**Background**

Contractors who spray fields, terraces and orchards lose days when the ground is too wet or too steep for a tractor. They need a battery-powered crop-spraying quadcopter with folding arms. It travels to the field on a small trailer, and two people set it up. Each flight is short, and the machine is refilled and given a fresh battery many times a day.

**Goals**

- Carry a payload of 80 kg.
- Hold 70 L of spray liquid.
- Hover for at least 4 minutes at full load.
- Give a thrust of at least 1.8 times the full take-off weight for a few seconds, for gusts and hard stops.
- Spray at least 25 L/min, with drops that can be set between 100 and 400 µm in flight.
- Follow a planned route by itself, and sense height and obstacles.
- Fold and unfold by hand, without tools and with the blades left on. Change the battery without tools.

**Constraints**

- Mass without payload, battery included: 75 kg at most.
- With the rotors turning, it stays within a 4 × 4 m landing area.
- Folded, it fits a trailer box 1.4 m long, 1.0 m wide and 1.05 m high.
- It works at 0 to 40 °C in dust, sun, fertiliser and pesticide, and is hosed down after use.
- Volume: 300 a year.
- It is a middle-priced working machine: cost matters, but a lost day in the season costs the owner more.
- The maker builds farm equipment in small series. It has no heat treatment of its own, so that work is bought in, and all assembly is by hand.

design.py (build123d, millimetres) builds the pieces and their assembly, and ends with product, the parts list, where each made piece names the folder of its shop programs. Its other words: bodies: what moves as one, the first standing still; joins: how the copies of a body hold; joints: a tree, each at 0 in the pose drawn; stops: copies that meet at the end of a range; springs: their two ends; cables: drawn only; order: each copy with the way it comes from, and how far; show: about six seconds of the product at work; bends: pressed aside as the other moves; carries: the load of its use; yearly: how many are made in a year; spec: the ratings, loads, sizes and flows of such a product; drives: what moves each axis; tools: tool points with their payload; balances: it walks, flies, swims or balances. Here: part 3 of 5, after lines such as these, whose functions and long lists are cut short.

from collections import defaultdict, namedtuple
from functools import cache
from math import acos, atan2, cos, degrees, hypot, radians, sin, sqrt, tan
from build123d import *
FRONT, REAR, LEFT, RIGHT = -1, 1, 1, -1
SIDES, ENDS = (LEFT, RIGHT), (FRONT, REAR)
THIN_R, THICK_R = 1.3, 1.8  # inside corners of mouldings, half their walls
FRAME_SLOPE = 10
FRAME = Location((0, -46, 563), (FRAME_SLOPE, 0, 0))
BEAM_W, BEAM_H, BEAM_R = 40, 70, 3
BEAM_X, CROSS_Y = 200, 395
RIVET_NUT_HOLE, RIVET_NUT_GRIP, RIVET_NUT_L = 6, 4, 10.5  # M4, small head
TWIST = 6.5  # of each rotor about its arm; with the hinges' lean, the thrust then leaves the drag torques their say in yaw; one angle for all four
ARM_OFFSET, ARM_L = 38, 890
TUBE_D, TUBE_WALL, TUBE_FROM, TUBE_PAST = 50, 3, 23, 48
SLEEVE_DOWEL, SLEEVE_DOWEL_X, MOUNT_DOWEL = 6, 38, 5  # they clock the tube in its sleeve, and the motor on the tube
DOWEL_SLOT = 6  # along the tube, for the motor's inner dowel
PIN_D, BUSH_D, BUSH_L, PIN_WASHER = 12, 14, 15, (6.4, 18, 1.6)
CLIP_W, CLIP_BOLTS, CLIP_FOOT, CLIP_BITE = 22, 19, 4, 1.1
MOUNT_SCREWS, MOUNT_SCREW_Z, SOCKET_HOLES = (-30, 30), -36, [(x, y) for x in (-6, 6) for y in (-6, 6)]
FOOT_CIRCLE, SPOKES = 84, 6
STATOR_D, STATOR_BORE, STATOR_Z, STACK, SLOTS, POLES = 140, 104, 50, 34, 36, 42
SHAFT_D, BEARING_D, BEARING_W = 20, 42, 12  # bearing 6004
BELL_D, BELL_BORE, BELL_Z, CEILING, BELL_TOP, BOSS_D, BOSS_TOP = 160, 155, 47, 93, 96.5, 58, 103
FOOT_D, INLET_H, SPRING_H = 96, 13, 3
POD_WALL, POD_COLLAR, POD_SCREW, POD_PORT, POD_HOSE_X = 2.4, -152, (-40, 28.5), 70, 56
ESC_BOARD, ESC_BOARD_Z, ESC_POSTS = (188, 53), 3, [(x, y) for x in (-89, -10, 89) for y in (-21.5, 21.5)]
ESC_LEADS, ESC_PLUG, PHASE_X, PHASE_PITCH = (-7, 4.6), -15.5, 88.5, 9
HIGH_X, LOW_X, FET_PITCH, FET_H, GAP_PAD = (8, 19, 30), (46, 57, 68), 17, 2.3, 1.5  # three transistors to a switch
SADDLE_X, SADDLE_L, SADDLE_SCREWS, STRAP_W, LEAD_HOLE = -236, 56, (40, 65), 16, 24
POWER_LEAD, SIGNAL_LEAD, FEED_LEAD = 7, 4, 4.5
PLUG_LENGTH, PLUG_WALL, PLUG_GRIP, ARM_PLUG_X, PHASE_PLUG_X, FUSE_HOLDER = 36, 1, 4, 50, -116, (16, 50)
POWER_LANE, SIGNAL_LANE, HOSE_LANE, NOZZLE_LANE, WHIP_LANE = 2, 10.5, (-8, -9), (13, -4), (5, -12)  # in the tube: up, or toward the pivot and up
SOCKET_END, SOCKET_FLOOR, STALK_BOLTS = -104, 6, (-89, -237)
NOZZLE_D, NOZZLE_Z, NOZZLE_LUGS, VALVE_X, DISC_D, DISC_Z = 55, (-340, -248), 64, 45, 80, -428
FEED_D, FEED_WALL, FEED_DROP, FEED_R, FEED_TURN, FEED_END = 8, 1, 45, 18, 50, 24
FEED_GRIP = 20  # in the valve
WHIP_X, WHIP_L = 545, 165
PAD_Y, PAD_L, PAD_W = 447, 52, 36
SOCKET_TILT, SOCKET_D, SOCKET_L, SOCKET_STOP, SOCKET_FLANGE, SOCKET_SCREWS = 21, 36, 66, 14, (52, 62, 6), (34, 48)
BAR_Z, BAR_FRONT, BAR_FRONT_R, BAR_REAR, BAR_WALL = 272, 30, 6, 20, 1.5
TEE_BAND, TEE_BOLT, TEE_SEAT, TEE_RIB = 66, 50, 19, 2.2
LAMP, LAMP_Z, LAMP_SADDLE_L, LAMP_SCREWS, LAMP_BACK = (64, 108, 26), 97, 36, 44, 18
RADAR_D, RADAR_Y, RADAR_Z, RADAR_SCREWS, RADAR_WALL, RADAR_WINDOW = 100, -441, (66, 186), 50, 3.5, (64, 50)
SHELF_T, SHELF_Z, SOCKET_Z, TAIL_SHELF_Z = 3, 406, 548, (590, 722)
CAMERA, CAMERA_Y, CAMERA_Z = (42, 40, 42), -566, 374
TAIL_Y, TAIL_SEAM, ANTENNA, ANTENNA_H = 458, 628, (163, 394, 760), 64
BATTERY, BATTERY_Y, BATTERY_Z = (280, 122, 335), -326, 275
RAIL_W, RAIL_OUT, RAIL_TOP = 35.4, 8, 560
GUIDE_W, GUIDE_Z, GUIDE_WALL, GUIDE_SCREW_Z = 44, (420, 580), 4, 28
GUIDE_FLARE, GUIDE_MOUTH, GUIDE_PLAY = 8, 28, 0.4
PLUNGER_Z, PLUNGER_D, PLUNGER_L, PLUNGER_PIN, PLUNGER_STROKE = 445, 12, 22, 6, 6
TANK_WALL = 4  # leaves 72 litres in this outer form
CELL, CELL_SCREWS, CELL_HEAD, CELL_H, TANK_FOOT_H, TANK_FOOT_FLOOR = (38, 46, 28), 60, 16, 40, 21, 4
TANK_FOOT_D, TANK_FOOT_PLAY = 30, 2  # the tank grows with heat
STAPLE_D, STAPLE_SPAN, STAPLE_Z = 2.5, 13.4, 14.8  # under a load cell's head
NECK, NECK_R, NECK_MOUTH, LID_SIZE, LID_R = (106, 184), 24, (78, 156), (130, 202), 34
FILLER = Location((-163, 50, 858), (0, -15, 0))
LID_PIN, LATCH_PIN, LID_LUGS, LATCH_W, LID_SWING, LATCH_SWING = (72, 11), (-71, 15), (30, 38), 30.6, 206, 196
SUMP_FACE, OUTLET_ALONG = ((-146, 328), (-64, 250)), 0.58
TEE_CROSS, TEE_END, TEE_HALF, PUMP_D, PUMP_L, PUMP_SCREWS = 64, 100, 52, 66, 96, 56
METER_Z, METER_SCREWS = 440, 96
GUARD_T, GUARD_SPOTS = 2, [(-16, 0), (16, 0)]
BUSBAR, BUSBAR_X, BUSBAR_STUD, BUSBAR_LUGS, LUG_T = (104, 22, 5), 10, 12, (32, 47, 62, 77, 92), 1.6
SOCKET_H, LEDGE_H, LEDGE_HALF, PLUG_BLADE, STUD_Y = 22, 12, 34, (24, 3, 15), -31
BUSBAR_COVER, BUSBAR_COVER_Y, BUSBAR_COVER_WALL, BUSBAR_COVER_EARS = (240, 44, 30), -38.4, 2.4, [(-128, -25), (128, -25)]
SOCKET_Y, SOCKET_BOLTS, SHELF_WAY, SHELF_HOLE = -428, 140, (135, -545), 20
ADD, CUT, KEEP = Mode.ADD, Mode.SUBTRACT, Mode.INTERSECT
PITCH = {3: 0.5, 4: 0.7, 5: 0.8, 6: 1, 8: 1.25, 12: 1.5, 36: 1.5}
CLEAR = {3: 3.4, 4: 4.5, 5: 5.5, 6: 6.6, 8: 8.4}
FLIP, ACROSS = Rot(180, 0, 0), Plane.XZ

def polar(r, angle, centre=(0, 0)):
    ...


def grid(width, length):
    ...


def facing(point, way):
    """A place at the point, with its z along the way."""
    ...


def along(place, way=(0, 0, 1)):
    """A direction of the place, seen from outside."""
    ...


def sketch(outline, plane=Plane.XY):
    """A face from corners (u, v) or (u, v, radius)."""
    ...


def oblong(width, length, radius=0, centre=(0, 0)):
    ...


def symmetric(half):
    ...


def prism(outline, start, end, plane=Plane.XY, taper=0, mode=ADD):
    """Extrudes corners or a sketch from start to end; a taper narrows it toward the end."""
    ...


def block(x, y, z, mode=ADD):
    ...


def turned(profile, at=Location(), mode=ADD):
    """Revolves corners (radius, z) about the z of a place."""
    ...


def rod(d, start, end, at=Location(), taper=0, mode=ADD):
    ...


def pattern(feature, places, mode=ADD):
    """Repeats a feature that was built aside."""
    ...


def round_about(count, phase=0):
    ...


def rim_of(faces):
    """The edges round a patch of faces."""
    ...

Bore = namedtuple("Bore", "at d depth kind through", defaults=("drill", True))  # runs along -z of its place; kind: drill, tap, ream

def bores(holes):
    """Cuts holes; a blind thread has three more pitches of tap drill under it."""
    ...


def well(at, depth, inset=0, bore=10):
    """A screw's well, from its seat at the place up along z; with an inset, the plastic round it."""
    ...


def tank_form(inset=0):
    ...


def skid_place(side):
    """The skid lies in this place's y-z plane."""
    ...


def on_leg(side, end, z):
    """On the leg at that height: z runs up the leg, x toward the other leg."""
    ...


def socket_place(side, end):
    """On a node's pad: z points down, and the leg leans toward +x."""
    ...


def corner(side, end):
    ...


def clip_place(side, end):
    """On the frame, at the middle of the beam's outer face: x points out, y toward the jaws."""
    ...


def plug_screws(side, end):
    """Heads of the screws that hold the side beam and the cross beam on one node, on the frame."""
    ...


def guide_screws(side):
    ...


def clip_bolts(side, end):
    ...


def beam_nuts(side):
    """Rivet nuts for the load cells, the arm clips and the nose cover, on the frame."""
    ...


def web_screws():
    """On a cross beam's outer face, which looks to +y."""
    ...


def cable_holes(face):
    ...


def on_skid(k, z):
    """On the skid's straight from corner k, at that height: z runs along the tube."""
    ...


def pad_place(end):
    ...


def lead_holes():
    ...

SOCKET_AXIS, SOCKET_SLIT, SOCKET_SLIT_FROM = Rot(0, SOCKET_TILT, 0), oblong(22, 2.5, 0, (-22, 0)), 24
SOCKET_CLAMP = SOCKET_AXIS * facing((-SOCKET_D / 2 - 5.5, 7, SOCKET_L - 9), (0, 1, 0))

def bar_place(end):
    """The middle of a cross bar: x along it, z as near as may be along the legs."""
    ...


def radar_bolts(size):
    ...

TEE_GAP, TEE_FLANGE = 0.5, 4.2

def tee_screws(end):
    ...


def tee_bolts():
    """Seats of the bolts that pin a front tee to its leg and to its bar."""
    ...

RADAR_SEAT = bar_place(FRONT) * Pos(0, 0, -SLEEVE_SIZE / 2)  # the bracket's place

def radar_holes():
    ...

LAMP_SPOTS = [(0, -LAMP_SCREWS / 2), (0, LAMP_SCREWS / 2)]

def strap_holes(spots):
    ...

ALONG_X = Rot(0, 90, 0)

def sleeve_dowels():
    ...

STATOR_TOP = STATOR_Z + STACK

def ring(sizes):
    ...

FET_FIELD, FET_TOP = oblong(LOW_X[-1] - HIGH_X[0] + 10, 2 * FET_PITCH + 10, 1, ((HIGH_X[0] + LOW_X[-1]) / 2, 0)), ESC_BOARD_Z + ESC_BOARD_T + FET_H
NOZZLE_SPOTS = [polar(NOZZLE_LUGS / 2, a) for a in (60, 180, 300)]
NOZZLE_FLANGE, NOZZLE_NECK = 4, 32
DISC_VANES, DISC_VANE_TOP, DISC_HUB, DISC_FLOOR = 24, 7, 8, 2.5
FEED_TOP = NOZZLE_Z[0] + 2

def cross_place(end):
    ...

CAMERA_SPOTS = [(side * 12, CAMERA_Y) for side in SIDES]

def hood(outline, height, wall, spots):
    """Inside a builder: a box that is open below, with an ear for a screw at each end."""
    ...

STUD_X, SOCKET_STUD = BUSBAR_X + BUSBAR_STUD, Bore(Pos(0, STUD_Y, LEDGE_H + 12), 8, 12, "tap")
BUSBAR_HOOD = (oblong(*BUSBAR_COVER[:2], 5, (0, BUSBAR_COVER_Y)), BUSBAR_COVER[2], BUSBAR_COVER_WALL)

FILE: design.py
def busbar_notches():
    """Over the socket's ledge, and for the leads."""
    with BuildPart() as notches:
        prism(symmetric([(LEDGE_HALF + 1, -1), (LEDGE_HALF + 0.3, LEDGE_H + 0.3)]), 0, -STUD_Y + BUSBAR[1] / 2 + 0.3, ACROSS)
        for x in [side * (BUSBAR_X + x) for side in SIDES for x in BUSBAR_LUGS]:
            prism([(x + u, *rest) for u, *rest in symmetric([(4.9, -1), (3.7, LEDGE_H + BUSBAR[2] + 8.4, 3)])], -BUSBAR_COVER_Y + BUSBAR_COVER[1] / 2 - 4, -BUSBAR_COVER_Y + BUSBAR_COVER[1], ACROSS)
    return notches.part


@cache
def make_busbar_cover():
    """Keeps fingers, tools and spray off both poles, with a wall between them."""
    with BuildPart() as cover:
        hood(*BUSBAR_HOOD, BUSBAR_COVER_EARS)
        prism(oblong(1.4, BUSBAR_COVER[1] - BUSBAR_COVER_WALL - 1, 0, (0, BUSBAR_COVER_Y)), LEDGE_H + 0.3, BUSBAR_COVER[2] - 1, taper=-0.6)
        fillet(cover.edges(Select.NEW).filter_by_position(Axis.Z, LEDGE_H + 1, BUSBAR_COVER[2]), BUSBAR_COVER_WALL / 4)
        add(busbar_notches(), mode=CUT)
    return cover.part


GUIDE_DEPTH = BEAM_X - BEAM_W / 2 - BATTERY[0] / 2 - 0.6
GUIDE_FLOOR = BEAM_X - BEAM_W / 2 - BATTERY[0] / 2 - RAIL_OUT - GUIDE_PLAY
GUIDE_MIDDLE, GUIDE_HALF = sum(GUIDE_Z) / 2, (GUIDE_Z[1] - GUIDE_Z[0]) / 2
PLUNGER = Pos(0, PLUNGER_Z - GUIDE_MIDDLE, GUIDE_FLOOR - 0.5 - PLUNGER_L) * FLIP  # in a guide: the face that the plunger's hexagon bears on
PLUNGER_THREAD = Bore(PLUNGER, PLUNGER_D, PLUNGER_L + 1, "tap")


def guide_place(side):
    """On the beam's inner face: y points up, z toward the battery."""
    return Plane(origin=(side * (BEAM_X - BEAM_W / 2), BATTERY_Y, GUIDE_MIDDLE), x_dir=(0, -side, 0), z_dir=(-side, 0, 0)).location


def guide_outline(inset=0, top=GUIDE_HALF, top_r=0):
    """Seen from the battery: it flares toward its top."""
    half, throat = GUIDE_W / 2 - inset, GUIDE_HALF - GUIDE_MOUTH
    return symmetric([(half, inset - GUIDE_HALF, 2.5 if inset else 4), (half, throat, 20 + inset), (half + GUIDE_FLARE * (top - throat) / GUIDE_MOUTH, top, top_r)])


def guide_floor(drop=0):
    """All that lies behind the channel's floor, which ramps back in the mouth."""
    with BuildPart() as behind:
        prism([(-2 * GUIDE_HALF, -1), (-2 * GUIDE_HALF, GUIDE_FLOOR - drop), (GUIDE_HALF - GUIDE_MOUTH, GUIDE_FLOOR - drop, 20 - drop), (GUIDE_HALF + GUIDE_MOUTH, GUIDE_FLOOR - drop - GUIDE_FLARE),
               (GUIDE_HALF + GUIDE_MOUTH, -1)], -GUIDE_W, GUIDE_W, Plane.YZ)
    return behind.part


def guide_seats():
    return [Pos((guide_place(LEFT).inverse() * FRAME * p * Pos(0, 0, GUIDE_WALL)).position) for p in guide_screws(LEFT)]


def guide_pocket():
    """Cores the guide out from the beam's side, round the screws' wells and the plunger's boss."""
    with BuildPart() as pocket:
        prism(guide_outline(GUIDE_WALL - 0.4, GUIDE_HALF - GUIDE_WALL, 2.5), 0, GUIDE_FLOOR, taper=0.6)
        add(guide_floor(GUIDE_WALL - 0.4), mode=KEEP)
        for seat in guide_seats():
            add(well(seat, GUIDE_FLOOR, 3.2, 10.4) + Solid.make_cylinder(8.35, GUIDE_WALL, Plane(seat * FLIP)), mode=CUT)
        rod(PLUNGER_D + 7, 0, -PLUNGER_L, PLUNGER, taper=-0.6, mode=CUT)
        fillet(rim_of(pocket.faces().filter_by_position(Axis.Z, GUIDE_FLOOR - GUIDE_FLARE, GUIDE_FLOOR)), THICK_R)
    return pocket.part


@cache
def make_battery_guide(tapped=True):
    """A channel that the battery's rail slides down in and stands in. Its floor and lips hold the rail within 0.4 mm, and its mouth is a funnel."""
    with BuildPart() as channel:
        prism(guide_outline(GUIDE_WALL + 0.1, GUIDE_HALF + 4, 2.5), GUIDE_FLOOR - GUIDE_FLARE, GUIDE_DEPTH + 1, taper=-0.6)
        add(guide_floor(), mode=CUT)
        fillet(rim_of(channel.faces().filter_by_position(Axis.Z, 0, GUIDE_FLOOR + 0.5)), THICK_R)
    with BuildPart() as guide:
        prism(guide_outline(), 0, GUIDE_DEPTH, taper=0.6)
        add(channel.part, mode=CUT)
        prism([(GUIDE_HALF - 12, GUIDE_DEPTH), (GUIDE_HALF, GUIDE_FLOOR + 1.4), (GUIDE_HALF, GUIDE_DEPTH)], -GUIDE_W, GUIDE_W, Plane.YZ, mode=CUT)
        add(guide_pocket(), mode=CUT)
        for seat in guide_seats():
            add(well(seat, GUIDE_DEPTH, 0, 10.4), mode=CUT)
            rod(CLEAR[5], -GUIDE_WALL - 1, 1, seat, taper=-0.5, mode=CUT)
        rod(PLUNGER_D - 2, 1, -PLUNGER_L - 1, PLUNGER, taper=0.6, mode=CUT)
        if tapped:
            bores([PLUNGER_THREAD])
    return guide.part


# ---------------------------------------------------------------- tank
def on_face(a, b, share):
    """On a face of the tank that runs from a to b in its side view: z points out."""
    return Plane(origin=(0, a[0] + (b[0] - a[0]) * share, a[1] + (b[1] - a[1]) * share), x_dir=(1, 0, 0), z_dir=(0, b[1] - a[1], a[0] - b[0])).location


OUTLET = on_face(*SUMP_FACE, OUTLET_ALONG)
METER = on_face((-150, 530), SUMP_FACE[0], (530 - METER_Z) / (530 - SUMP_FACE[0][1]))
BOSS_SPOTS = [METER * Pos(side * METER_SCREWS / 2, 0) for side in SIDES] + [METER * Pos(85, -62)]
TANK_OUTLET, TANK_BOSS_H = Bore(OUTLET, 32, TANK_WALL + 2, through=False), 12


@cache
def make_tank():
    with BuildPart() as tank:
        add(tank_form())
        add(tank_form(TANK_WALL), mode=CUT)
        prism(oblong(*NECK_MOUTH, 16), -TANK_WALL - 1, 1, Plane(FILLER), mode=CUT)
        bores([TANK_OUTLET])
    return tank.part


def tank_foot_profile():
    rim, cup = TANK_FOOT_D / 2, CELL_HEAD / 2 + TANK_FOOT_PLAY
    return [(0, 0), (rim, 0), (rim, TANK_FOOT_H - 1), (rim - 1, TANK_FOOT_H), (cup + 2, TANK_FOOT_H), (cup, TANK_FOOT_H - 2), (cup, TANK_FOOT_FLOOR), (0, TANK_FOOT_FLOOR)]


def staple_holes():
    return [Bore(facing((x, y, STAPLE_Z), (x, 0, 0)), STAPLE_D + 0.2, TANK_FOOT_D / 2 - 3) for x, y in grid(TANK_FOOT_D, STAPLE_SPAN)]


@cache
def make_tank_foot():
    """A cup, spin-welded under the shoulder. It stands on a load cell's flat head, and a staple under that head keeps it from lifting.."""
    with BuildPart() as foot:
        turned(tank_foot_profile())
        bores(staple_holes())
    return foot.part


TANK_BOSS = (3.3, 19.5, TANK_BOSS_H)


@cache
def make_tank_boss():
    return ring(TANK_BOSS)


COLLAR_T, COLLAR_SKIRT, GASKET_T, LID_TOP, LID_WALL = 3.5, -11, 6, 25, 2.6
LIP, STRAINER_H, LUG_PLATE, LID_BOLT_GRIP = (104, 176), 44, 3.6, LID_LUGS[1] - 0.35
GASKET_SQUEEZE, LID_PRESSED, HOOK_BARB = 1.9, -0.45, 0.8
COIL_D, COIL_WIRE, COIL_L = 5.6, 0.6, 8.4  # the latch's spring
VENT_HOLE, VENT_CIRCLE, VENT_D = 3.5, 14, 22

LID_Z, LATCH_FACE = COLLAR_T + GASKET_T - GASKET_SQUEEZE, LATCH_PIN[0] - 1.55


def lug_plates(outline, span):
    """Two plates of that outline, which thin as they rise."""
    with BuildPart() as plates:
        for side in SIDES:
            prism([(side * (span / 2 - y), z) for y, z in ((-0.2, -20), (LUG_PLATE + 0.2, -20), (LUG_PLATE - 0.3, 20), (0.3, 20))], -120, 120, Plane.YZ)
        prism(outline, -span, span, ACROSS, mode=KEEP)
    return plates.part


def lug_nose(pin, foot, back):
    """A lug's outline from its foot in the wall, round its eye."""
    way = 1 if pin[0] > 0 else -1
    return [(way * back, foot), (pin[0] + way * 4.6, pin[1] - 4.6, 3), (pin[0] + way * 4.4, pin[1] + 4.6, 3)]


def lugs(pin, span, root, back):
    """Inside a builder: a pair of plates with an eye, standing out from a wall of the lid or its collar."""
    add(lug_plates([*lug_nose(pin, root[0], back), *root[1:]], span))


def pin_hole(pin, d, span):
    return [Bore(facing((pin[0], side * span / 2, pin[1]), (0, side, 0)), d, LUG_PLATE + 1) for side in SIDES]


def collar_holes():
    return pin_hole(LID_PIN, 4.2, LID_LUGS[1])


@cache
def make_neck_collar(drilled=True):
    wall = LID_SIZE[0] / 2
    with BuildPart() as collar:
        prism(oblong(*LID_SIZE, LID_R), COLLAR_SKIRT, COLLAR_T, taper=1)
        prism(oblong(LID_SIZE[0] - 6, LID_SIZE[1] - 6, LID_R - 3), COLLAR_SKIRT, 0, taper=1, mode=CUT)
        prism(oblong(*LIP, 24), COLLAR_T, COLLAR_T + GASKET_T + 1.5, taper=1)
        prism(oblong(9, LATCH_W, 1, (LATCH_PIN[0] + 3, 0)), COLLAR_SKIRT, COLLAR_SKIRT + 5, taper=1)  # ledge for the latch, right under its pin
        prism(oblong(4, LATCH_W + 2, 0, (LATCH_PIN[0] + 3.5, 0)), COLLAR_SKIRT, COLLAR_SKIRT + 1.5, taper=1, mode=CUT)
        prism(oblong(LIP[0] - 6, LIP[1] - 6, 21), COLLAR_T, COLLAR_T + GASKET_T + 2, taper=-1, mode=CUT)
        prism(oblong(*NECK_MOUTH, 16), -1, COLLAR_T + 1, taper=-1, mode=CUT)
        lugs(LID_PIN, LID_LUGS[1], (COLLAR_SKIRT, (wall + 1.5, LID_PIN[1] + 4.6), (wall + 1, COLLAR_T), (wall - 2, COLLAR_T)), wall - 2)
        if drilled:
            bores(collar_holes())
    return collar.part


def lid_holes():
    return pin_hole(LID_PIN, 4.2, LID_LUGS[0]) + pin_hole(LATCH_PIN, 4.2, LID_LUGS[1])


@cache
def make_filler_lid(drilled=True):
    wall = LID_SIZE[0] / 2
    with BuildPart() as lid:
        prism(oblong(LID_SIZE[0] - 2, LID_SIZE[1] - 2, LID_R - 1), LID_Z, LID_TOP, taper=2)
        fillet(lid.faces().sort_by(Axis.Z)[-1].edges(), 3)
        prism(oblong(LID_SIZE[0] - 2 - 2 * LID_WALL, LID_SIZE[1] - 2 - 2 * LID_WALL, LID_R - 1 - LID_WALL), LID_Z, LID_TOP - LID_WALL, taper=2, mode=CUT)
        fillet(lid.faces().filter_by(Axis.Z).sort_by(Axis.Z)[-2].edges(), THIN_R)
        lugs(LID_PIN, LID_LUGS[0], (LID_Z, (wall - 3, LID_TOP - 3)), wall - 3)
        lugs(LATCH_PIN, LID_LUGS[1], (LID_Z, (3 - wall, LID_TOP - 2.5)), wall - 3)
        for spot in [(0, 0), *[polar(VENT_CIRCLE / 2, 60 * k) for k in range(6)]]:  # 28 L/min of air come in at 8 m/s
            rod(VENT_HOLE, LID_TOP - 4, LID_TOP + 1, Pos(*spot), mode=CUT)
        if drilled:
            bores(lid_holes())
    return lid.part


def latch_outline():
    """The hook has a long lead-in; the heel meets the lid's wall, so that the spring doesn't swing the open lid's latch too far in."""
    (x, z), face, hook, wall = LATCH_PIN, LATCH_FACE, COLLAR_SKIRT - 0.02, 0.9 - LID_SIZE[0] / 2
    with BuildSketch() as outline:
        add(sketch([(x + 2, z + 1), (wall, LID_Z + 3), (wall, LID_Z + 1), (x + 1.5, LID_Z + 1), (face, z - 9), (face, hook), (x + 1.9, hook), (x + 1.9, hook + HOOK_BARB), (x + 3.4, hook + HOOK_BARB),
                    (x + 4, hook - 0.6), (face - 1.4, hook - 8), (face - 5, -29, 1), (face - 8.4, -28, 1), (face - 3.6, hook - 3), (face - 3.6, z - 8), (x - 3.5, z)]))
    return outline.sketch


LATCH_EYE, COIL_Y = facing((LATCH_PIN[0], 0, LATCH_PIN[1]), (0, 1, 0)), LATCH_W / 2 - COIL_L - 0.3
COIL_TIPS = [(2 - LID_SIZE[0] / 2 - 0.7, COIL_Y + COIL_L - COIL_WIRE / 2, LID_TOP - 3), (LATCH_FACE - 3.7, COIL_Y + COIL_WIRE / 2, LATCH_PIN[1] - 11)]  # on the lid, on the latch


@cache
def make_lid_latch():
    """A spring swings its barb behind the collar's ledge, where the gasket holds it: the lid is pressed down to free it."""
    with BuildPart() as latch:
        for way in (1, -1):
            prism(latch_outline(), 0, way * LATCH_W / 2, ACROSS, taper=0.5)
            rod(9, 0, way * LATCH_W / 2, LATCH_EYE, taper=0.6)
        for way in (1, -1):
            rod(4.2, 0, way * LATCH_W, LATCH_EYE, taper=-0.55, mode=CUT)
        prism(oblong(30, 30, 0, (LATCH_PIN[0], LATCH_PIN[1] + 7)), 0.3 - COIL_Y, -LATCH_W, ACROSS, taper=-1, mode=CUT)  # room for the spring
    return latch.part


@cache
def make_lid_gasket():
    with BuildPart() as gasket:
        prism(oblong(LID_SIZE[0] - 2, LID_SIZE[1] - 2, LID_R - 1), 0, GASKET_T)
        prism(oblong(LIP[0] - 0.2, LIP[1] - 0.2, 23.9), 0, GASKET_T, mode=CUT)
    return gasket.part


def strainer_room():
    with BuildPart() as room:
        prism(oblong(NECK_MOUTH[0] - 5, NECK_MOUTH[1] - 5, 14), 2, 2 - STRAINER_H, taper=4)
    return room.part


@cache
def make_strainer():
    """A slotted basket that hangs in the filler.."""
    with BuildPart() as basket:
        prism(oblong(LIP[0] - 6.6, LIP[1] - 6.6, 21), 2, 0, taper=3)
        prism(oblong(NECK_MOUTH[0] - 1.2, NECK_MOUTH[1] - 1.2, 16), 0, -STRAINER_H, taper=4)
        add(strainer_room(), mode=CUT)
        with BuildSketch(Plane.XY.offset(-STRAINER_H)):
            with GridLocations(28, 4.5, 2, 27):
                Rectangle(23, 1.6)
        extrude(amount=2.5, mode=CUT)
    return basket.part


TEE_BORE, TEE_D, BRANCH_BORE = 34.5, 43, 25


def tee_port(side):
    return facing((side * TEE_HALF, 0, TEE_CROSS), (side, 0, 0))


def tee_holes():
    return [Bore(Pos(0, 0, TEE_END), 36, 14, "tap")]


def tee_cores():
    """The passages, each drawn out along its own axis."""
    with BuildPart() as main:
        rod(TEE_BORE, TEE_END, 0, taper=0.6)
    branches = []
    for side in SIDES:
        with BuildPart() as branch:
            rod(BRANCH_BORE, 0, -TEE_HALF + 12, tee_port(side), taper=0.6)
            for z in (-PUMP_SCREWS / 2, PUMP_SCREWS / 2):
                rod(3.5, 0, -12.5, Pos(0, 0, z) * tee_port(side), taper=0.6)
        branches.append(branch.part - main.part)
    return [main.part, *branches]


@cache
def make_outlet_tee(tapped=True):
    """Spin-welded to the sump: a pump on each side, the filter's cap at the end."""
    with BuildPart() as flange:
        with BuildSketch(Plane.YZ.offset(TEE_HALF).shift_origin((TEE_HALF, 0, TEE_CROSS))):
            Circle(22)
            SlotCenterToCenter(PUMP_SCREWS, 12, rotation=90)
        extrude(amount=-5)
        prism([(TEE_HALF, -25), (TEE_HALF, 25), (TEE_HALF - 3.9, 25), (TEE_HALF - 4.4, 0), (TEE_HALF - 3.9, -25)], 0, 2 * TEE_END, mode=KEEP)
    with BuildPart() as tee:
        turned([(0, 0), (30, 0), (30, 4), (TEE_D / 2 - 0.7, 4.5), (TEE_D / 2, TEE_END), (0, TEE_END)])
        rod(BRANCH_BORE + 8, -TEE_HALF, TEE_HALF, Pos(0, 0, TEE_CROSS) * ALONG_X)
        for side in SIDES:
            add(Rot(0, 0, 90 - 90 * side) * flange.part)
            for z in (-PUMP_SCREWS / 2, PUMP_SCREWS / 2):
                rod(9, 0, -14, Pos(0, 0, z) * tee_port(side))
        add(tee_cores(), mode=CUT)
        if tapped:
            bores(tee_holes())
    return tee.part


@cache
def make_pump_guard():
    """On a pump's end, it reaches up to the sump and keeps the crop out of the gap."""
    with BuildPart() as guard:
        prism([(-26, 14, 10), (-30, -34, 14), (-64, -54, 2), (-64, -60, 2), (52, -60, 3), (26, 14, 10)], 0, GUARD_T)
        bores([Bore(Pos(x, y, GUARD_T), CLEAR[4], GUARD_T) for x, y in GUARD_SPOTS])
    return guard.part


# ---------------------------------------------------------------- standard parts
STANDARDS = {"Cap screw": "ISO4762", "Button screw": "ISO7380", "Tapping screw": "TAPPING", "Lock nut": "ISO10511", "Thin nut": "ISO4035", "Washer": "ISO7089", "Dowel": "ISO2338", "O-ring": "ORING"}
CAP_HEAD, BUTTON_HEAD, PAN_HEAD = {3: 5.5, 4: 7, 5: 8.5, 6: 10}, {3: 5.7, 4: 7.6, 5: 9.5, 6: 10.5, 8: 14}, {2.9: 5.5, 3.5: 6.6, 4.2: 8, 4.8: 9.1}
WASHER = (4.3, 9, 0.8)
KEY, SPANNER, LOCK_NUT = {3: 2, 4: 2.5, 5: 3, 6: 4, 8: 5}, {4: 7, 8: 13, 12: 18}, {4: 5}


def hexagon(across_flats):
    return [polar(across_flats / sqrt(3), 60 * k) for k in range(6)]


def size_of(name):
    return [float(v) for v in name.split()[-1].lstrip("M").split("x")]


def shank(d, length):
    return [(0, -length), (0.38 * d, -length), (d / 2, 0.12 * d - length), (d / 2, 0)]


@cache
def make_standard(name):
    kind, (d, *more) = name.rsplit(" ", 1)[0], size_of(name)
    with BuildPart() as part:
        if kind == "Cap screw":
            turned([*shank(d, *more), (CAP_HEAD[d] / 2, 0), (CAP_HEAD[d] / 2, 0.9 * d), (CAP_HEAD[d] / 2 - 0.08 * d, d), (0, d)])
            prism(hexagon(0.8 * d), 0.45 * d, d, mode=CUT)
        elif kind == "Button screw":
            r = BUTTON_HEAD[d] / 2
            turned([*shank(d, *more), (r, 0), (r, 0.08 * d), (0.9 * r, 0.22 * d), (0.4 * d, 0.55 * d), (0, 0.55 * d)])
            prism(hexagon(KEY[d]), 0.2 * d, d, mode=CUT)
        elif kind == "Tapping screw":
            r = PAN_HEAD[d] / 2
            turned([(0, -more[0]), (0.1 * d, -more[0]), (d / 2, 0.8 * d - more[0]), (d / 2, 0), (r, 0), (r, 0.48 * d), (0.67 * r, 0.83 * d), (0, 0.83 * d)])
            prism(hexagon(0.7 * d), 0.4 * d, d, mode=CUT)
        elif kind == "Dowel":
            turned([(0, 0), (0.4 * d, 0), (d / 2, 0.1 * d), (d / 2, more[0] - 0.1 * d), (0.4 * d, more[0]), (0, more[0])])
        elif kind == "Washer":
            add(make_washer(*WASHER))
        elif kind == "O-ring":
            Torus((d + more[0]) / 2, more[0] / 2)
        else:
            prism(hexagon(SPANNER[d]), 0, 0.75 * LOCK_NUT[d] if kind == "Lock nut" else d / 2)
            rod(0.95 * SPANNER[d], 0, LOCK_NUT[d] if kind == "Lock nut" else d / 2)
            rod(d, 0, 2 * d, mode=CUT)
    return part.part


@cache
def make_washer(bore, outside, length):
    """Any plain ring: a washer, a shim, a bearing's race."""
    with BuildPart() as washer:
        turned([(bore / 2, 0), (outside / 2, 0), (outside / 2, length), (bore / 2, length)])
    return washer.part


@cache
def make_wave_spring():
    """As fitted, with its crests drawn 0.1 into the mount and the seat."""
    crests = [(x, SPRING_H - 0.1 if k % 2 else 0.1) for k, x in enumerate(range(-36, 37, 12))]
    with BuildPart() as spring:
        prism([(x, z - 0.2) for x, z in crests] + [(x, z + 0.2) for x, z in crests[::-1]], -BEARING_D, BEARING_D, ACROSS)
        turned(oblong(3.25, 2 * SPRING_H, 0, (BEARING_D / 2 - 1.9, 1)), mode=KEEP)
    return spring.part


@cache
def make_bush():
    with BuildPart() as bush:
        turned([(PIN_D / 2 + 0.01, 1), (10, 1), (10, 0), (BUSH_D / 2, 0), (BUSH_D / 2, 1 - BUSH_L), (PIN_D / 2 + 0.01, 1 - BUSH_L)])
    return bush.part


@cache
def make_grommet(hole, depth=5):
    with BuildPart() as grommet:
        turned([(hole / 2 - 2, 1.5), (hole / 2 + 2.5, 1.5), (hole / 2 + 2.5, 0), (hole / 2 + 0.1, 0), (hole / 2 + 0.1, -depth), (hole / 2 - 2, -depth)])
    return grommet.part


RIVET_NUT_THREAD = Bore(Pos(0, 0, -RIVET_NUT_GRIP), 4, RIVET_NUT_L - RIVET_NUT_GRIP, "tap")


@cache
def make_rivet_nut():
    """Knurled, and flush with its wall. Its bulge behind the wall is left out."""
    with BuildPart() as nut:
        rod(RIVET_NUT_HOLE + 0.04, 0, -RIVET_NUT_L)
        bores([Bore(Pos(), CLEAR[4], RIVET_NUT_GRIP), RIVET_NUT_THREAD._replace(depth=RIVET_NUT_L)])
    return nut.part


@cache
def make_vent():
    """An umbrella under the lid's holes: it lets air in and keeps the liquid in."""
    stem = VENT_HOLE / 2 + 0.1
    with BuildPart() as vent:
        turned([(0, -LID_WALL - 2.2), (3, -LID_WALL - 2), (VENT_D / 2, -LID_WALL - 0.6), (VENT_D / 2, 0.1 - LID_WALL), (stem, 0.1 - LID_WALL), (stem, 0), (stem + 0.5, 0), (1.2, 2), (0, 2)])
    return vent.part


@cache
def make_latch_spring():
    """Its coils are drawn as a plain ring, and its legs' tips a little into the lid and the latch."""
    with BuildPart() as spring:
        rod(COIL_D + COIL_WIRE, COIL_Y, COIL_Y + COIL_L, LATCH_EYE)
        for tip, angle in zip(COIL_TIPS, (110, 175)):
            x, z = polar(COIL_D / 2, angle, LATCH_PIN)
            leg = Vector(tip) - Vector(x, tip[1], z)
            rod(COIL_WIRE - 0.02, 0, leg.length, facing((x, tip[1], z), leg))
        rod(COIL_D - COIL_WIRE, 0, LATCH_W, LATCH_EYE, mode=CUT)
    return spring.part


@cache
def make_fuse_holder():
    """It hangs on its lead. Its inside is left out."""
    (d, length), lead = FUSE_HOLDER, FEED_LEAD
    with BuildPart() as sleeve:
        turned([(lead / 2, 0), (lead / 2 + 0.5, 0), (d / 2, length / 6), (d / 2, 5 * length / 6), (lead / 2 + 0.5, length), (lead / 2, length)])
    return sleeve.part


def mated_plug(outline):
    """Plug and socket along x, hanging on their leads. Their inside is left out."""
    with BuildPart() as pair:
        for start, end in ((0, PLUG_LENGTH / 2 - 0.5), (PLUG_LENGTH / 2 + 0.5, PLUG_LENGTH)):
            prism(outline, start, end, Plane.YZ)
        prism(offset(sketch(outline), -PLUG_WALL / 2, mode=Mode.PRIVATE), 0, PLUG_LENGTH, Plane.YZ)
    return pair.part


@cache
def make_arm_plug():
    reach = POWER_LEAD / 2 + PLUG_WALL
    half = ESC_LEADS[1] + reach
    return mated_plug(symmetric([(half, POWER_LANE - reach, 3), (half, POWER_LANE + reach, 3), (SIGNAL_LEAD / 2, SIGNAL_LANE + reach, 2)]))


@cache
def make_phase_plug():
    high = POWER_LEAD + 2 * PLUG_WALL
    return mated_plug(oblong(2 * PHASE_PITCH + high, high, 3))


@cache
def make_lug():
    """The barrel lies along -y."""
    with BuildPart() as lug:
        prism([(-6, -13), (6, -13), (6, 6, 5.5), (-6, 6, 5.5)], 0, LUG_T)
        rod(9, 11.5, 25, facing((0, 0, 4.5), (0, -1, 0)))
        rod(7.2, 16, 25, facing((0, 0, 4.5), (0, -1, 0)), mode=CUT)
        rod(5.3, 0, LUG_T, mode=CUT)
    return lug.part


# ---------------------------------------------------------------- bought units
def thread(hole, male=False, pitch=None):
    return {"male": male, "d": hole.d, "pitch": pitch or PITCH[hole.d], "from": list(hole.at.position), "to": list((hole.at * Pos(0, 0, -hole.depth)).position)}


def ears(spots, thick, d, width=12):
    """Inside a builder: a strip with a screw's hole at each end."""
    with BuildSketch(mode=Mode.PRIVATE) as strip:
        SlotCenterPoint([(a + b) / 2 for a, b in zip(*spots)], spots[0], width)
    prism(strip.sketch, 0, thick)
    bores([Bore(Pos(x, y, thick), d, thick) for x, y in spots])


@cache
def make_arm_tube(side):
    """The holes for the sleeve's dowels stand turned by the twist, one way on the left and the other on the right."""
    inner, outer, end = TUBE_D / 2 - TUBE_WALL, TUBE_D / 2, ARM_L + TUBE_PAST
    with BuildPart() as tube:
        turned([(inner, TUBE_FROM), (outer - 0.8, TUBE_FROM), (outer, TUBE_FROM + 0.8), (outer, end - 0.8), (outer - 0.8, end), (inner, end)], ALONG_X)
        bores([Bore(Pos(ARM_L + SADDLE_X, 0, outer), LEAD_HOLE, 9), Bore(Pos(WHIP_X, 0, -outer) * FLIP, 6, 8), Bore(Pos(ARM_L + FOOT_CIRCLE / 2, 0, outer), MOUNT_DOWEL + 0.03, 8)]
              + [Bore(Rot(-side * TWIST, 0, 0) * hole.at, SLEEVE_DOWEL + 0.03, 12) for hole in sleeve_dowels()])
        with BuildSketch(Plane.XY.offset(outer)):
            with Locations((ARM_L - FOOT_CIRCLE / 2, 0)):
                SlotOverall(DOWEL_SLOT, MOUNT_DOWEL + 0.03)
        extrude(amount=-8, mode=CUT)
    return tube.part


@cache
def make_stator():
    with BuildPart() as tooth:
        prism(oblong(10, 8.6, 0, (STATOR_D / 2 - 7.5, 0)), STATOR_Z - 5, STATOR_TOP + 5)
    with BuildPart() as stator:
        rod(STATOR_D, STATOR_Z, STATOR_TOP)
        rod(STATOR_BORE, STATOR_Z, STATOR_TOP, mode=CUT)
        pattern(tooth.part, round_about(SLOTS))
    return stator.part


@cache
def make_magnet_ring():
    with BuildPart() as magnet:
        prism(oblong(4.2, 8.8, 0, (STATOR_D / 2 + 2.7, 0)), STATOR_Z, STATOR_TOP)
    with BuildPart() as magnets:
        rod(BELL_BORE - 0.1, STATOR_Z, STATOR_TOP)
        rod(STATOR_D + 9, STATOR_Z, STATOR_TOP, mode=CUT)
        pattern(magnet.part, round_about(POLES))
    return magnets.part


@cache
def make_thermal_pad():
    with BuildPart() as pad:
        prism(FET_FIELD, FET_TOP, FET_TOP + GAP_PAD)
    return pad.part


@cache
def make_under_pad():
    """Takes the heat of the transistors and their copper from the board to the lid."""
    with BuildPart() as pad:
        prism(oblong(24, 46, 1), 0, ESC_BOARD_Z)
    return pad.part


@cache
def make_whip():
    """A whip antenna on a snap ring."""
    with BuildPart() as whip:
        rod(TUBE_D + 7, -10, 10, ALONG_X)
        turned([(0, -TUBE_D / 2), (9, -TUBE_D / 2), (9, -48), (6.5, -54), (4.5, -WHIP_L - TUBE_D / 2, 3), (0, -WHIP_L - TUBE_D / 2)])
        rod(TUBE_D, -10, 10, ALONG_X, mode=CUT)
    return whip.part


ANTENNA_STUD = Bore(Pos(), 8, 10, "tap")


@cache
def make_rtk_antenna():
    with BuildPart() as antenna:
        turned([(0, -ANTENNA_STUD.depth), (4, -ANTENNA_STUD.depth), (4, 0), (17, 0), (15.5, ANTENNA_H, 3), (0, ANTENNA_H)])
    return antenna.part


@cache
def make_arm_light():
    with BuildPart() as light:
        turned([(0, 0), (POD_PORT / 2 - 0.6, 0), (POD_PORT / 2 - 0.6, -10, 3), (0, -10)])
        bores([Bore(Pos(x, y, -10) * FLIP, 8, 10 - SOCKET_FLOOR, through=False) for x, y in SOCKET_HOLES] + [Bore(Pos(x, y), CLEAR[4], SOCKET_FLOOR + 1) for x, y in SOCKET_HOLES])
    return light.part


DISC_MOTOR_D, DISC_MOTOR_END = 42, -405
DISC_MOTOR_THREADS = [Bore(Pos(x, y, NOZZLE_Z[0]), 3, 5, "tap") for x, y in NOZZLE_SPOTS]
DISC_SHAFT_THREAD = Bore(Pos(0, 0, DISC_Z + DISC_FLOOR) * FLIP, 4, 10, "tap", False)


def disc_rotor_profile(play=0):
    low = DISC_MOTOR_END + 10
    return [(0, DISC_Z + DISC_FLOOR), (4 + play, DISC_Z + DISC_FLOOR), (4 + play, low - play), (12 + play, low - play), (12 + play, low + 36 + play), (0, low + 36 + play)]


@cache
def make_disc_motor():
    top = NOZZLE_Z[0]
    with BuildPart() as case:
        turned([(0, DISC_MOTOR_END), (DISC_MOTOR_D / 2, DISC_MOTOR_END, 3), (DISC_MOTOR_D / 2, top - 12), (NOZZLE_D / 2, top - 10), (NOZZLE_D / 2, top), (22, top), (22, top + 40), (0, top + 40)])
        for x, y in NOZZLE_SPOTS:
            rod(11, top - 5, top, Pos(x, y))
        turned(disc_rotor_profile(0.04), mode=CUT)
        bores(DISC_MOTOR_THREADS)
    return case.part


@cache
def make_disc_motor_shaft():
    with BuildPart() as shaft:
        turned(disc_rotor_profile())
        block((3, 5), (-5, 5), (DISC_Z, DISC_Z + DISC_HUB + 1), CUT)
        bores([DISC_SHAFT_THREAD])
    return shaft.part


UNION_D, UNION_L = 16, 10  # the nut that clamps a 12 x 9 hose
VALVE_STUB, VALVE_H = Bore(Pos(), 12, NOZZLE_Z[0] + NOZZLE_FLANGE - FEED_TOP + FEED_GRIP, "tap"), 86
PIPE_NUT_THREAD = Bore(Pos(0, 0, 8), 12, 8, "tap")


@cache
def make_valve():
    with BuildPart() as valve:
        turned([(FEED_D / 2 + 0.05, -VALVE_STUB.depth), (6, -VALVE_STUB.depth), (6, 0), (13, 0), (13, 24), (14, 24), (14, 58), (9, 64), (9, VALVE_H - 16), (5, VALVE_H - 16), (5, VALVE_H - UNION_L), (UNION_D / 2, VALVE_H - UNION_L), (UNION_D / 2, VALVE_H), (3, VALVE_H),
                (3, FEED_TOP - NOZZLE_Z[0] - NOZZLE_FLANGE), (FEED_D / 2 + 0.05, FEED_TOP - NOZZLE_Z[0] - NOZZLE_FLANGE)])
    return valve.part


@cache
def make_pipe_nut():
    """Its ring bites the feed pipe, seals it and keeps it from turning. The ring is drawn as part of the nut."""
    with BuildPart() as nut:
        prism(hexagon(14), -2, PIPE_NUT_THREAD.depth)
        rod(13, -2, -4.5, taper=20)
        rod(FEED_D - 0.08, -5, 0, mode=CUT)
        bores([PIPE_NUT_THREAD])
    return nut.part


PUMP_FLANGE, PUMP_OUTLET_Z, PUMP_BARB = 8, 13, 54
PUMP_SPOTS = [(0, -PUMP_SCREWS / 2), (0, PUMP_SCREWS / 2)]
PUMP_THREADS = [Bore(Pos(x, y, PUMP_L), 4, 10, "tap", False) for x, y in GUARD_SPOTS]


def impeller_profile(play=0):
    return [(0, PUMP_OUTLET_Z + 3), (19 + 40 * play, PUMP_OUTLET_Z + 3), (19 + 40 * play, PUMP_OUTLET_Z + 6 + play), (4 + play, PUMP_OUTLET_Z + 6 + play), (4 + play, 30 - play), (11 + play, 30 - play), (11 + play, 60 + play), (0, 60 + play)]


@cache
def make_pump():
    """Its face lies on the tee, and its outlet points along +x."""
    with BuildPart() as case:
        turned([(0, 0), (PUMP_D / 2 + 1, 0), (PUMP_D / 2 + 1, 28), (PUMP_D / 2 - 3, 30), (PUMP_D / 2 - 3, 52), (PUMP_D / 2, 54), (PUMP_D / 2, PUMP_L, 4), (0, PUMP_L)])
        rod(10, 0, PUMP_BARB, facing((0, 0, PUMP_OUTLET_Z), (1, 0, 0)))
        rod(UNION_D, PUMP_BARB - UNION_L, PUMP_BARB, facing((0, 0, PUMP_OUTLET_Z), (1, 0, 0)))
        block((-PUMP_D / 2 - 12, 0), (-8, 8), (56, 72))  # plug
        for x, y in PUMP_SPOTS:
            prism(oblong(11, 24, 5, (x, y * 1.23)), PUMP_FLANGE, PUMP_L, mode=CUT)
        turned(impeller_profile(0.04), mode=CUT)
        turned([(0, 0), (BRANCH_BORE / 2, 0), (BRANCH_BORE / 2, 7), (20.6, 7), (20.6, PUMP_OUTLET_Z + 4), (0, PUMP_OUTLET_Z + 4)], mode=CUT)
        turned([(14.6, 0), (17.3, 0), (17.3, 1.55), (14.6, 1.55)], mode=CUT)
        rod(8, 0, PUMP_BARB, facing((0, 0, PUMP_OUTLET_Z), (1, 0, 0)), mode=CUT)
        bores([Bore(Pos(x, y, PUMP_FLANGE), CLEAR[4], PUMP_FLANGE) for x, y in PUMP_SPOTS] + PUMP_THREADS)
    return case.part


@cache
def make_impeller():
    with BuildPart() as vane:
        prism([(6, -1), (18, 2), (18, 4), (6, 1)], 8, PUMP_OUTLET_Z + 3)
    with BuildPart() as impeller:
        turned(impeller_profile())
        pattern(vane.part, round_about(6))
    return impeller.part


CAP_THREAD = Bore(Pos(), 36, 10, "tap")


@cache
def make_filter_cap():
    with BuildPart() as flute:
        rod(7, 4, 16, Pos(25, 0))
    with BuildPart() as slot:
        block((10, 16), (-3, 3), (-62, -14))
    with BuildPart() as cap:
        turned([(0, 16), (22, 16), (24, 14), (24, 0), (20.7, 0), (20.7, 1.55), (18, 1.55), (18, -CAP_THREAD.depth), (14.5, -CAP_THREAD.depth), (14.5, -66), (16.3, -66), (16.3, -70), (13, -70), (13, -4), (0, -4)])
        pattern(flute.part, round_about(10), CUT)
        pattern(slot.part, round_about(8), CUT)
    return cap.part


METER_IN, METER_OUT = (24, -40, 20), (60, 14, 22)


@cache
def make_flow_meter():
    with BuildPart() as meter:
        prism(oblong(80, 48, 5), 0, 34)
        ears([(side * METER_SCREWS / 2, 0) for side in SIDES], 4, CLEAR[4])
        for side in SIDES:
            for port in (facing((side * METER_IN[0], *METER_IN[1:]), (0, 1, 0)), facing((side * METER_OUT[0], *METER_OUT[1:]), (-side, 0, 0))):
                rod(10, 0, 24, port)
                rod(UNION_D, 0, UNION_L, port)
    return meter.part


@cache
def make_level_sensor():
    with BuildPart() as sensor:
        prism(oblong(28, 30, 6, (0, -27)), 0.2 - TANK_BOSS_H, 4)
        prism(oblong(14, 24, 5, (0, -4)), 0, 4)
        bores([Bore(Pos(0, 0, 4), CLEAR[4], 4)])
    return sensor.part


CELL_SPOTS = [(0, -CELL_SCREWS / 2), (0, CELL_SCREWS / 2)]


@cache
def make_load_cell():
    with BuildPart() as cell:
        prism(oblong(*CELL[:2], 5), 0, CELL[2] - 4)
        ears(CELL_SPOTS, 4, CLEAR[4], 14)
        rod(8, 0, CELL_H)
        head = CELL_HEAD / 2  # it swivels, and lies level
        turned([(0, -1), (head, -1), (head, head - 1), (head - 1, head), (0, head)], Pos(0, 0, CELL_H) * Rot(-FRAME_SLOPE, 0, 0))
    return cell.part


@cache
def make_staple():
    """Its legs run along -x, and their ends spring apart behind the foot."""
    half, out = STAPLE_SPAN / 2, TANK_FOOT_D / 2
    leg = [(-out - 6, half), (-out + 0.5, half + 0.9), (-out + 2.5, half), (out + 9, half)]
    with BuildPart() as staple:
        with BuildLine() as wire:
            FilletPolyline(*leg, *[(x, -y) for x, y in leg[::-1]], radius=3)
        with BuildSketch(Plane(origin=wire.wire() @ 0, z_dir=wire.wire() % 0)):
            Circle(STAPLE_D / 2)
        sweep(path=wire.wire())
    return staple.part


@cache
def make_module(length, width, height):
    with BuildPart() as module:
        prism(oblong(length, width, 4), 0, height)
        chamfer(module.faces().sort_by(Axis.Z)[-1].edges(), 1.5)
        ears([(side * (length / 2 + 6), 0) for side in SIDES], 3, CLEAR[4], 11)
    return module.part


CAMERA_THREADS = [Bore(Pos(x, y - CAMERA_Y, SHELF_Z - CAMERA_Z), 3, 8, "tap", False) for x, y in CAMERA_SPOTS]


@cache
def make_camera():
    with BuildPart() as camera:
        prism(oblong(CAMERA[0], CAMERA[2], 7), -CAMERA[1] / 2, CAMERA[1] / 2, ACROSS)
        prism(oblong(34, 14, 3), 0, SHELF_Z - CAMERA_Z)
        turned([(0, 0), (12, 0), (12, 0.8), (9, 0.8), (7, -2), (0, -1)], facing((0, -CAMERA[1] / 2, -4), (0, -1, 0)))
        rod(15, -2, 1, facing((0, -CAMERA[1] / 2, -4), (0, -1, 0)), mode=CUT)
        bores(CAMERA_THREADS)
    return camera.part


@cache
def make_status_light():
    with BuildPart() as light:
        with BuildSketch():
            SlotOverall(100, 38)
            SlotOverall(74, 22, mode=CUT)
            Rectangle(100, 3)
        extrude(amount=-6)
    return light.part


RADAR_THREADS = [Bore(Pos(x, y), 4, 10, "tap", False) for x, y in grid(RADAR_SCREWS, RADAR_SCREWS)]


@cache
def make_radar():
    height = RADAR_Z[1] - RADAR_Z[0]
    with BuildPart() as radar:
        turned([(0, 0), (RADAR_D / 2 + 1, 0, 1), (RADAR_D / 2 + 1, -14), (RADAR_D / 2, -15), (RADAR_D / 2 - 1, -height, 6), (0, -height)])
        bores(RADAR_THREADS)
    return radar.part


LAMP_THREADS = [Bore(Pos(x, y) * FLIP, 5, 10, "tap", False) for x, y in LAMP_SPOTS]


@cache
def make_lamp():
    with BuildPart() as groove:
        block((-2, 2), (-LAMP[0], LAMP[0]), (0, 8))
    with BuildPart() as lamp:
        prism(oblong(LAMP[1], LAMP[0], 6), 0, LAMP[2])
        prism(oblong(LAMP[1] - 12, LAMP[0] - 12, 3), LAMP[2] - 2, LAMP[2], mode=CUT)
        add(make_lamp_lens(), mode=CUT)
        pattern(groove.part, [Pos(side * x, 0) for side in SIDES for x in (23, 31, 39, 47)], CUT)
        bores(LAMP_THREADS)
    return lamp.part


@cache
def make_lamp_lens():
    with BuildPart() as lens:
        prism(oblong(LAMP[1] - 8, LAMP[0] - 8, 4), LAMP[2] - 4, LAMP[2] - 1.5)  # under the bezel
    return lens.part


@cache
def make_socket_contact():
    """A laminated fork that floats 1 mm fore and aft, so that the guides bear the battery and the blades don't. Its tail is buried up to the stud."""
    with BuildPart() as contact:
        prism(oblong(PLUG_BLADE[0] + 6, 10), 4, SOCKET_H - 4)
        block((-10, 10), (STUD_Y, 0), (4, LEDGE_H - 2))
        block((-10, 10), (STUD_Y - 9, STUD_Y + 9), (4, LEDGE_H))
        rod(SOCKET_STUD.d, 0, -SOCKET_STUD.depth, SOCKET_STUD.at)
        prism(oblong(PLUG_BLADE[0] + 2, PLUG_BLADE[1] - 0.04), SOCKET_H - PLUG_BLADE[2] - 1, SOCKET_H, mode=CUT)
    return contact.part


@cache
def make_battery_socket():
    with BuildPart() as socket:
        prism(oblong(120, 30, 4), 0, SOCKET_H)
        block((-LEDGE_HALF, LEDGE_HALF), (STUD_Y - 11, 0), (0, LEDGE_H))
        ears([(side * SOCKET_BOLTS / 2, 0) for side in SIDES], 4, CLEAR[4], 14)
        for side in SIDES:
            slot = oblong(PLUG_BLADE[0] + 3, PLUG_BLADE[1] + 2, 0, (side * STUD_X, 0))
            add(Pos(side * STUD_X, 0) * make_socket_contact(), mode=CUT)
            prism(slot, 5, SOCKET_H, mode=CUT)
            prism(slot, SOCKET_H - 3, SOCKET_H, taper=-35, mode=CUT)
    return socket.part


def plunger_profile(play=0):
    """From the tip, which stands out by its stroke, past the spring's collar to the face of the knob."""
    pin, collar = PLUNGER_PIN / 2 + play, -PLUNGER_L + 6
    travel = PLUNGER_STROKE if play else 0
    return [(0, -PLUNGER_L - PLUNGER_STROKE), (pin - 0.8, -PLUNGER_L - PLUNGER_STROKE), (pin, 0.8 - PLUNGER_L - PLUNGER_STROKE), (pin, collar - 2), (pin + 1, collar - 2), (pin + 1, collar + travel),
            (pin, collar + travel), (pin, 10), (0, 10)]


@cache
def make_plunger():
    with BuildPart() as body:
        rod(PLUNGER_D, 0, -PLUNGER_L)
        prism(hexagon(14), 0, 5)
        rod(PLUNGER_D, 5, 10)
        turned(plunger_profile(0.03), mode=CUT)
    return body.part


@cache
def make_plunger_pin():
    with BuildPart() as pin:
        turned(plunger_profile())
        turned([(0, 10), (7, 10), (7, 20, 2), (12.5, 23), (12.5, 29, 3), (0, 29)])
    return pin.part


@cache
def make_battery():
    """Rails on its sides stand in the guides; a ramp in each pushes the plunger back until it drops into its hole. Its nose carries the blades."""
    width, depth, height = BATTERY
    plug, socket_top = SOCKET_Y - BATTERY_Y, SOCKET_Z + SHELF_T + SOCKET_H - BATTERY_Z
    rail, heel = width / 2 + RAIL_OUT, GUIDE_Z[0] + GUIDE_WALL - BATTERY_Z
    with BuildPart() as groove:
        block((-1.5, 1.5), (-2.5, 2.5), (26, height - 60))
    with BuildPart() as rails:
        prism(oblong(RAIL_W, RAIL_TOP - BATTERY_Z - heel, 3, (0, (RAIL_TOP - BATTERY_Z + heel) / 2)), -rail, rail, Plane.YZ)
        fillet(rim_of(rails.faces().filter_by(Axis.X)), THICK_R)
    with BuildPart() as battery:
        prism(oblong(width - 8, depth - 6, 10), 0, height)
        prism(oblong(width, depth, 12), 0, 22)
        prism(oblong(width, depth, 12), height - 50, height)
        for plane, half in ((ACROSS, width / 2), (Plane.YZ, depth / 2)):  # leaves a foot at each corner
            prism(symmetric([(half - 22, 0), (half - 30, 6)]), -width, width, plane, mode=CUT)
        pattern(groove.part, [Pos(30 * k - 15, end * (depth / 2 - 3)) for k in range(-3, 5) for end in ENDS], CUT)
        pattern(groove.part, [Pos(side * (width / 2 - 4), y) * Rot(0, 0, 90) for y in (-42, -28, 28, 42) for side in SIDES], CUT)
        add(rails.part)
        for side in SIDES:
            prism([(side * rail, heel), (side * (rail - PLUNGER_STROKE), heel), (side * rail, heel + 14)], -4, 4, ACROSS, mode=CUT)
            bores([Bore(facing((side * rail, 0, PLUNGER_Z - BATTERY_Z), (side, 0, 0)), PLUNGER_PIN + 0.4, PLUNGER_STROKE)])
        prism(oblong(124, 70, 6, (0, plug + 20)), socket_top + 0.5, height)
        for side in SIDES:
            blade, shoulder = oblong(*PLUG_BLADE[:2], 0, (side * STUD_X, plug)), socket_top - PLUG_BLADE[2] + 2
            prism(blade, shoulder, socket_top + 1)
            prism(blade, shoulder, shoulder - 2, taper=25)
        prism([(-85, height), (-72, height + 36, 10), (72, height + 36, 10), (85, height), (66, height), (58, height + 24, 4), (-58, height + 24, 4), (-66, height)], -11, 11, ACROSS)
    return battery.part


# ---------------------------------------------------------------- places, in the order of assembly
PLACES, BODIES, JOINS, ORDER = defaultdict(list), {"frame": []}, [], []
JOINTS, STOPS, DRIVES, BENDS, SPRINGS = [], [], [], [], []
UP, DOWN, OUT, BACK = (0, 0, 1), (0, 0, -1), (1, 0, 0), (-1, 0, 0)

class Bench:
    """Where a group is built. Ways are those of the piece's own place."""

    def __init__(self, name, body="frame"):
        self.name, self.body, self.steps = name, body, []

    def new(self, piece, place, body=None):
        PLACES[piece].append(place)
        copy = f"{piece}-{len(PLACES[piece])}"
        BODIES.setdefault(body or self.body, []).append(copy)
        return copy

    def step(self, copies, way, travel):
        self.steps.append({"put": copies, "from": list(way), "travel": travel} if self.steps else {"put": copies})

    def put(self, piece, place, way=UP, travel=40, body=None, **joins):
        copy = self.new(piece, place, body)
        self.step([copy], along(place, way), travel)
        JOINS.extend([copy, other, kind] for kind, others in joins.items() for other in ([others] if isinstance(others, str) else others))
        return copy

    def by_moves(self, place, *moves):
        """The last piece takes several straight moves, told from its place outward."""
        self.steps[-1]["path"] = [list(along(place, move)) for move in moves]

    def unit(self, parts, place, way=UP, travel=40):
        """The parts (piece, body) of one bought unit."""
        copies = [self.new(piece, place, body) for piece, body in parts]
        self.step(copies, along(place, way), travel)
        return copies

    def screws(self, name, places, body=None, travel=4, **joins):
        return [self.put(name, place, UP, size_of(name)[-1] + travel, body, **joins) for place in places]

    def bolts(self, name, places, grip, body=None):
        self.screws(name, places, body)
        self.screws(f"Lock nut M{size_of(name)[0]:g}", [place * Pos(0, 0, -grip) * FLIP for place in places], body)

    def rivet_nuts(self, places, wall):
        for place in places:
            self.put("Rivet nut", place, travel=RIVET_NUT_L + 2, crimp=wall)

    def take(self, group, way, travel):
        ORDER.append({"group": group.name, "steps": group.steps})
        self.step([f"@{group.name}"], way, travel)


def at(place, spots, z=0):
    return [place * Pos(x, y, z) for x, y in spots]


def hinge(name, on, place, way=UP, **more):
    JOINTS.append({"name": name, "type": "hinge", "on": on, "moves": name, "at": list(place.position), "axis": list(along(place, way)), **more})


def stop(joint, angle, *between):
    STOPS.append({"joint": joint, "at": angle, "between": list(between)})


def drive(joint, by, rated, peak, rpm):
    DRIVES.append({"joint": joint, "by": by, "rated": rated, "peak": peak, "speed": 6 * rpm})


def side_name(side):
    return "left" if side == LEFT else "right"


def end_name(end):
    return "front" if end == FRONT else "rear"


def build_frame(line):
    nodes, clips, halves = {}, {}, {}
    for end in ENDS:
        halves[end] = bench = Bench(f"{end_name(end)} of frame")
        beam = bench.put("Cross beam", cross_place(end))
        bench.rivet_nuts([cross_place(end) * p for p in web_screws()], beam)
        for place in cable_holes(-1):
            bench.put("Grommet", cross_place(end) * place, travel=20, press=beam)
        for side in SIDES:
            nodes[side, end] = bench.put(f"Node {end_name(end)} {side_name(side)}", corner(side, end), (side, 0, 0), 60, glue=beam)
            bench.screws("Button screw M6x10", [FRAME * p for p in plug_screws(side, end)[4:]])
    line.take(halves[FRONT], UP, 0)
    for side in SIDES:
        beam = line.put(f"Side beam {side_name(side)}", FRAME * Pos(side * BEAM_X, 0), (0, 1, 0), 60, glue=[nodes[side, end] for end in ENDS])
        line.rivet_nuts([FRAME * p for p in beam_nuts(side)], beam)
    line.take(halves[REAR], along(FRAME, (0, 1, 0)), 60)
    for side in SIDES:
        for end in ENDS:
            line.screws("Button screw M6x10", [FRAME * p for p in plug_screws(side, end)[:4]])
            clips[side, end] = line.put("Arm clip", FRAME * clip_place(side, end), OUT)
            line.screws("Button screw M4x12", [FRAME * p * Pos(0, 0, CLIP_FOOT) for p in clip_bolts(side, end)])
    return nodes, clips


def build_skid(side):
    bench, home = Bench(f"{side_name(side)} skid"), skid_place(side)
    skid = bench.put("Skid", home)
    for end in ENDS:
        bench.put("Leg socket", socket_place(side, end), -along(SOCKET_AXIS), SOCKET_L, clamp=skid)
        bench.screws("Cap screw M5x14", [socket_place(side, end) * SOCKET_CLAMP])
        bench.put("Foot pad", home * pad_place(end), DOWN)
        flanks = [home * pad_place(end) * facing((way * PAD_W / 2, 0, 0), (way, 0, 0)) for way in (side, -side)]
        for flank in flanks:
            bench.put("Washer M4", flank, travel=6)
        bench.bolts("Button screw M4x45", [flanks[0] * Pos(0, 0, WASHER[2])], PAD_W + 2 * WASHER[2])
    for hole in lead_holes():
        bench.put("Leg grommet", home * hole.at, travel=10, press=skid)
    seat = lamp_place(side)
    bench.put("Lamp saddle", seat, clamp=skid)
    bench.unit([("Lamp", None), ("Lamp lens", None)], seat * Pos(0, 0, LAMP_BACK))
    bench.put("Lamp strap", seat, DOWN, clamp=skid)
    bench.screws("Cap screw M5x30", [hole.at for hole in moved(seat, strap_holes(LAMP_SPOTS))])
    return bench, skid


def moved(place, holes):
    return [hole._replace(at=place * hole.at) for hole in holes]


def lamp_place(side):
    return skid_place(side) * on_skid(1, LAMP_Z) * Plane(origin=(0, 0, 0), x_dir=(0, 0, 1), z_dir=(0, 1, 0)).location


def build_gear(line):
    skids = {}
    for side in SIDES:
        bench, skids[side] = build_skid(side)
        line.take(bench, DOWN, 80)
        line.screws("Cap screw M5x14", [p for end in ENDS for p in at(socket_place(side, end), grid(*SOCKET_SCREWS), SOCKET_FLANGE[2])])
    radar, front = Bench("radar"), Bench("front bar")
    radar.put("Radar", Pos(0, RADAR_Y, RADAR_Z[1]))
    radar.put("Radar bracket", RADAR_SEAT)
    radar.screws("Button screw M4x10", [RADAR_SEAT * hole.at * FLIP * Pos(0, 0, RADAR_WALL) for hole in radar_holes()[1:]])
    front.put("Front bar", bar_place(FRONT))
    front.put("Radar sleeve", bar_place(FRONT), OUT, 280)
    front.take(radar, along(RADAR_SEAT, DOWN), 40)
    front.screws("Tapping screw 4.8x19", [bar_place(FRONT) * p for p in radar_bolts(2 * BAR_WALL - BAR_FRONT)], travel=40)
    line.take(front, (0, -1, 0), 250)
    line.put("Rear bar", bar_place(REAR), (0, 1, 0), 60)
    for end in ENDS:
        for side in SIDES:
            tee = on_leg(side, end, BAR_Z)
            for hand in (1, -1):
                line.put(f"{end_name(end).title()} tee {'A' if hand > 0 else 'B'}", tee, (0, hand, 0), clamp=skids[side])
            face = TEE_GAP + TEE_FLANGE
            line.bolts("Button screw M4x16", [tee * facing((x, -side * end * face, z), (0, -side * end, 0)) for x, z in tee_screws(end)], 2 * face)
            if end == FRONT:
                line.bolts("Button screw M4x45", [tee * facing((p.position.X, side * TEE_SEAT, p.position.Z), (0, side, 0)) for p in tee_bolts()], 2 * TEE_SEAT)
